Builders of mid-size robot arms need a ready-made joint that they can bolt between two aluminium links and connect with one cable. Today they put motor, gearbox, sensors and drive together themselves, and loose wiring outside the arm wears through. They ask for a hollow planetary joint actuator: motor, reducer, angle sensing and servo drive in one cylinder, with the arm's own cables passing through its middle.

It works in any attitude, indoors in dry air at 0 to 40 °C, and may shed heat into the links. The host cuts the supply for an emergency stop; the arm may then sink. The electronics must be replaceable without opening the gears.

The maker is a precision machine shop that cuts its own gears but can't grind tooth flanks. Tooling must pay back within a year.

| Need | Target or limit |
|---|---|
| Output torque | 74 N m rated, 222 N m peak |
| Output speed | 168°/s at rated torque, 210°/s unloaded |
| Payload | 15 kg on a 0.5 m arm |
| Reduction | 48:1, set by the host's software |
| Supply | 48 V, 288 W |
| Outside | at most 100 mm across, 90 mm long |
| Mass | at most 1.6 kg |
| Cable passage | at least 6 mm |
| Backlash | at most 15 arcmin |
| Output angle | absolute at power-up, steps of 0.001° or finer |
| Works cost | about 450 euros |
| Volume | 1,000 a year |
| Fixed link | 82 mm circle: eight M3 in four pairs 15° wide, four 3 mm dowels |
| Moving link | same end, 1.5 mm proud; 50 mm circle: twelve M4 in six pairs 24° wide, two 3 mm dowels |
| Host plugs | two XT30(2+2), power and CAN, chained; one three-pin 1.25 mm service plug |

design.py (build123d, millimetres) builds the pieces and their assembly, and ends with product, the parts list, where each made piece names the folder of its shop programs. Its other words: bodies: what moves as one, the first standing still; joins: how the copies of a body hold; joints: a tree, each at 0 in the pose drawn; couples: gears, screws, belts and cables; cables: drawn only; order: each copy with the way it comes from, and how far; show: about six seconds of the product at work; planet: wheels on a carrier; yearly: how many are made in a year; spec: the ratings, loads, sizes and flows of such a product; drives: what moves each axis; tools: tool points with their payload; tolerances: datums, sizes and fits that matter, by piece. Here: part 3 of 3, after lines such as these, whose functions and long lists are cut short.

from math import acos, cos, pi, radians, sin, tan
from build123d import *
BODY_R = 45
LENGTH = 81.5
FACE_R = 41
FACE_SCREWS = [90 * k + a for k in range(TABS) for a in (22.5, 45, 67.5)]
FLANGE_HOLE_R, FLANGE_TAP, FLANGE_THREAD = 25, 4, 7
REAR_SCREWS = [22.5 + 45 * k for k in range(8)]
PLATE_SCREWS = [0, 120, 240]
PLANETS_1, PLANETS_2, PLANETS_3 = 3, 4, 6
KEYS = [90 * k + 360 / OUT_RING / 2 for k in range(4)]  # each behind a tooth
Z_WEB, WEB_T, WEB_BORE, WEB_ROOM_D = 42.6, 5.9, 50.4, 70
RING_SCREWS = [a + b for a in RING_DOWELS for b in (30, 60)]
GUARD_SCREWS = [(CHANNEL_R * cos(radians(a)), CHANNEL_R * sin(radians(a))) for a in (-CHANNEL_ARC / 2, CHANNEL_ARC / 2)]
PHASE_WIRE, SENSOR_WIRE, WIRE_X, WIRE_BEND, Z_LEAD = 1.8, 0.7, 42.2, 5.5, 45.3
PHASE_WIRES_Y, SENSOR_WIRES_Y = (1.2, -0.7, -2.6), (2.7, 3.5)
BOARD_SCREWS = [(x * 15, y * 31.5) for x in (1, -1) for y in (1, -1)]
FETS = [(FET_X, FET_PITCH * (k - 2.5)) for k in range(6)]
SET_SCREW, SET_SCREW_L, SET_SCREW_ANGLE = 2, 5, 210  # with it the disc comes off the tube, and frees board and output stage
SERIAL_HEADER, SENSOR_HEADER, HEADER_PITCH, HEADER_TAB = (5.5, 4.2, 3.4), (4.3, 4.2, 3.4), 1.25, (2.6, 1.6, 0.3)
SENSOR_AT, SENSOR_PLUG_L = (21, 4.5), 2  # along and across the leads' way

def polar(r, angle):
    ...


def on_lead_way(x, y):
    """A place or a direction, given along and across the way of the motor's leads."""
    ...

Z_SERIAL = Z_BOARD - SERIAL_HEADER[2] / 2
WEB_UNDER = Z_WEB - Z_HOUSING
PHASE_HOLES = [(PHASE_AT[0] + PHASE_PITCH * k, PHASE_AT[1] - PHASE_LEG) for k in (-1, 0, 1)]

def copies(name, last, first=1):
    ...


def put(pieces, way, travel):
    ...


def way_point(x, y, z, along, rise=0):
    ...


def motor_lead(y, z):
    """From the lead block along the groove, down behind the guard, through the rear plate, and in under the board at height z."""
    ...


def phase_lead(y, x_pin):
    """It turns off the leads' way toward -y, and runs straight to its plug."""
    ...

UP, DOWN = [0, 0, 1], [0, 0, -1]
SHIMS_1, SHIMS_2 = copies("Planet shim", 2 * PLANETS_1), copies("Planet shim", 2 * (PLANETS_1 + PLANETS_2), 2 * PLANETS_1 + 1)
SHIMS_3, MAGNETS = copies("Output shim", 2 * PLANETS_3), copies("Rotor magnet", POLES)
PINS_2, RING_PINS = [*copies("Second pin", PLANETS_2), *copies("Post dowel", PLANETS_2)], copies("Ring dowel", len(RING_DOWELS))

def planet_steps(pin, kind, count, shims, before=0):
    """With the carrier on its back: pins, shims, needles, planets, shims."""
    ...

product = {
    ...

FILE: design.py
    # 48 V from the host through either CAN socket, 6 A rated and 21 A peak; the host fuses it, and takes the braking energy while it is connected.
    # The stop button cuts the supply at the host. When the bus then sags, or passes 54 V, the driver shorts the phases through its three low MOSFETs:
    # the winding brakes the load and burns its energy. Shorted phases barely feed the driver, so these MOSFETs need a hold circuit, still to be designed.
    # The surge diode takes only the transients.
    # The other socket passes supply and bus on; the last one of a chain takes a plug with 120 ohm.
    # 5 V 1 A from the step-down converter for both encoder chips, and 3.3 V 0.25 A from it for controller and CAN transceiver, all on the board.
    # Each encoder chip gives the absolute angle of its shaft, on the serial bus.
    # Motor: six MOSFETs -> phase socket -> three leads of 18 AWG. Thermistor: two leads of 30 AWG -> its header -> an analogue input.
    "cables": [
        *[{"d": PHASE_WIRE, "finish": f"{colour} plastic", "through": phase_lead(y, x)} for colour, y, (x, _) in zip(("yellow", "red", "blue"), PHASE_WIRES_Y, PHASE_HOLES)],
        *[{"d": SENSOR_WIRE, "finish": "white plastic", "through": [*motor_lead(y, Z_SERIAL), way_point(SENSOR_AT[0] + SENSOR_PLUG_L, SENSOR_AT[1] + side * HEADER_PITCH / 2, Z_SERIAL, -1)]}
          for y, side in zip(SENSOR_WIRES_Y, (-1, 1))]],
    "order": [
        {"put": ["Main housing-1"]}, put(["Rear dowel-1"], DOWN, 10),
        {"group": "long ring", "steps": [{"put": ["Long ring gear-1"]}, put(["Bearing cap-1"], DOWN, 10)]},
        # guide pins in two screw holes clock the ring gear under the press; once it is screwed down, the dowel holes are reamed through flange and web, and washed out
        put(["@long ring"], UP, 40), put(copies("Ring screw", len(RING_SCREWS)), UP, 20), put(RING_PINS, UP, 20),
        put(["Stator pad-1"], DOWN, 35), put(["Stator core-1", "Stator winding-1", "Thermistor-1"], DOWN, 35),
        put(["Lead guard-1"], DOWN, 35), put(copies("Guard screw", len(GUARD_SCREWS)), DOWN, 35),
        {"group": "pinion", "steps": [{"put": ["First sun-1"]}, put(["Upper bearing inner ring-1", "Upper bearing outer ring-1"], DOWN, 15), put(["Rotor shim-1"], DOWN, 10)]},
        {"group": "rotor", "steps": [
            {"put": ["Rotor disc-1"]}, put(["Rotor yoke-1"], UP, 10), put(MAGNETS, UP, 20), put(["@pinion"], UP, 30), put(["Lower bearing inner ring-1", "Lower bearing outer ring-1"], DOWN, 10),
            put(["Tube bearing inner ring-1", "Tube bearing outer ring-1"], DOWN, 10), put(["Code disc-1"], DOWN, 10)]},
        # the rotor is lowered on a guide mandrel through its bore, against the magnets' pull
        put(["@rotor"], DOWN, 35), put(["Wave washer-1"], DOWN, 10), put(["Rear plate-1"], DOWN, 15), put(copies("Plate screw", len(PLATE_SCREWS)), DOWN, 12),
        {"group": "first stage", "steps": [{"put": ["First carrier-1"]}, put(["Second sun-1"], UP, 10), *planet_steps("First pin", "Fine", PLANETS_1, SHIMS_1), put(["First back plate-1"], DOWN, 10)]},
        put(["@first stage"], UP, 40),
        {"group": "second stage", "steps": [
            {"put": ["Second carrier-1"]}, put(["Third sun-1"], UP, 20), put(copies("Post dowel", PLANETS_2), DOWN, 10), *planet_steps("Second pin", "Fine", PLANETS_2, SHIMS_2, PLANETS_1),
            put(["Second back plate-1"], DOWN, 10)]},
        put(["@second stage"], UP, 35), put(["Hub shim-1"], UP, 10),
        {"group": "output ring", "steps": [{"put": ["Output housing-1"]}, put(copies("Ring key", len(KEYS)), DOWN, 15), put(["Output ring gear-1"], DOWN, 20)]},
        put(["@output ring"], UP, 25), put(["Outer shim-1"], UP, 12),
        {"group": "output stage", "steps": [
            {"put": ["Output flange-1"]}, put(["Output bearing inner ring-1", "Output bearing outer ring-1"], DOWN, 12), put(["Inner shim-1"], DOWN, 10), put(["Race plate-1"], DOWN, 10),
            *planet_steps("Output pin", "Output", PLANETS_3, SHIMS_3), put(["Output cage-1"], DOWN, 20), put(copies("Cage screw", PLANETS_3), DOWN, 25), put(["Centre tube-1"], UP, 85)]},
        put(["@output stage"], UP, 80), put(["Front ring-1"], UP, 10), put(copies("Face screw", len(FACE_SCREWS)), UP, 30),
        {"group": "driver", "steps": [
            {"put": ["Driver board-1"]}, put(copies("MOSFET", len(FETS)), UP, 5), put(["Phase socket-1", "Thermistor header-1", "Serial header-1"], DOWN, 10),
            *[put([f"CAN socket-{k}", *copies("Power contact", 2 * k, 2 * k - 1), f"CAN high contact-{k}", f"CAN low contact-{k}"], DOWN, 10) for k in (1, 2)]]},
        put(["Thermal pad-1"], DOWN, 15), put(["@driver"], DOWN, 15), put(copies("Board screw", len(BOARD_SCREWS)), DOWN, 12),
        {"put": ["Phase plug-1"], "path": [[0, 7, 0], [0, 0, -12]]}, {"put": ["Thermistor plug-1"], "path": [[*on_lead_way(4, 0), 0], [0, 0, -12]]},
        {"group": "encoder", "steps": [{"put": ["Encoder hub-1"]}, put(["Code disc-2"], UP, 10)]},
        put(["@encoder"], DOWN, 10), put(["Set screw-1"], [*polar(1, SET_SCREW_ANGLE), 0], 45),
        put(["Rear cover-1"], DOWN, 20), put(copies("Cover screw", len(REAR_SCREWS)), DOWN, 25)],
    # each back plate is clamped on its carrier's posts, reamed in line with it and marked as its pair; the long ring gear is reamed with the housing's web
    "tolerances": {"together": [["First carrier", "First back plate"], ["Second carrier", "Second back plate"], ["Main housing", "Long ring gear"]],
                   "Main housing": {"features": [{"at": [WEB_BORE / 2, 0, WEB_UNDER + WEB_T / 2], "size": "H6"}]}},  # the web's bore is as close as the ground pilot that it centres
    "show": [{"move": {"output": 200}, "seconds": 2}, {"move": {"output": -100}, "seconds": 2.5}, {"move": {"output": 0}, "seconds": 1.5}],
    "spec": {"size": [2 * BODY_R, 2 * BODY_R, LENGTH], "grams": 1560, "volts": 48, "watts": 288,
             "loads": [{"joint": "output", "newton_metres": 74}],
             "mates": [["Output flange-1", f"PCD {2 * FLANGE_HOLE_R}"], ["Output housing-1", f"PCD {2 * FACE_R}"]]},
}
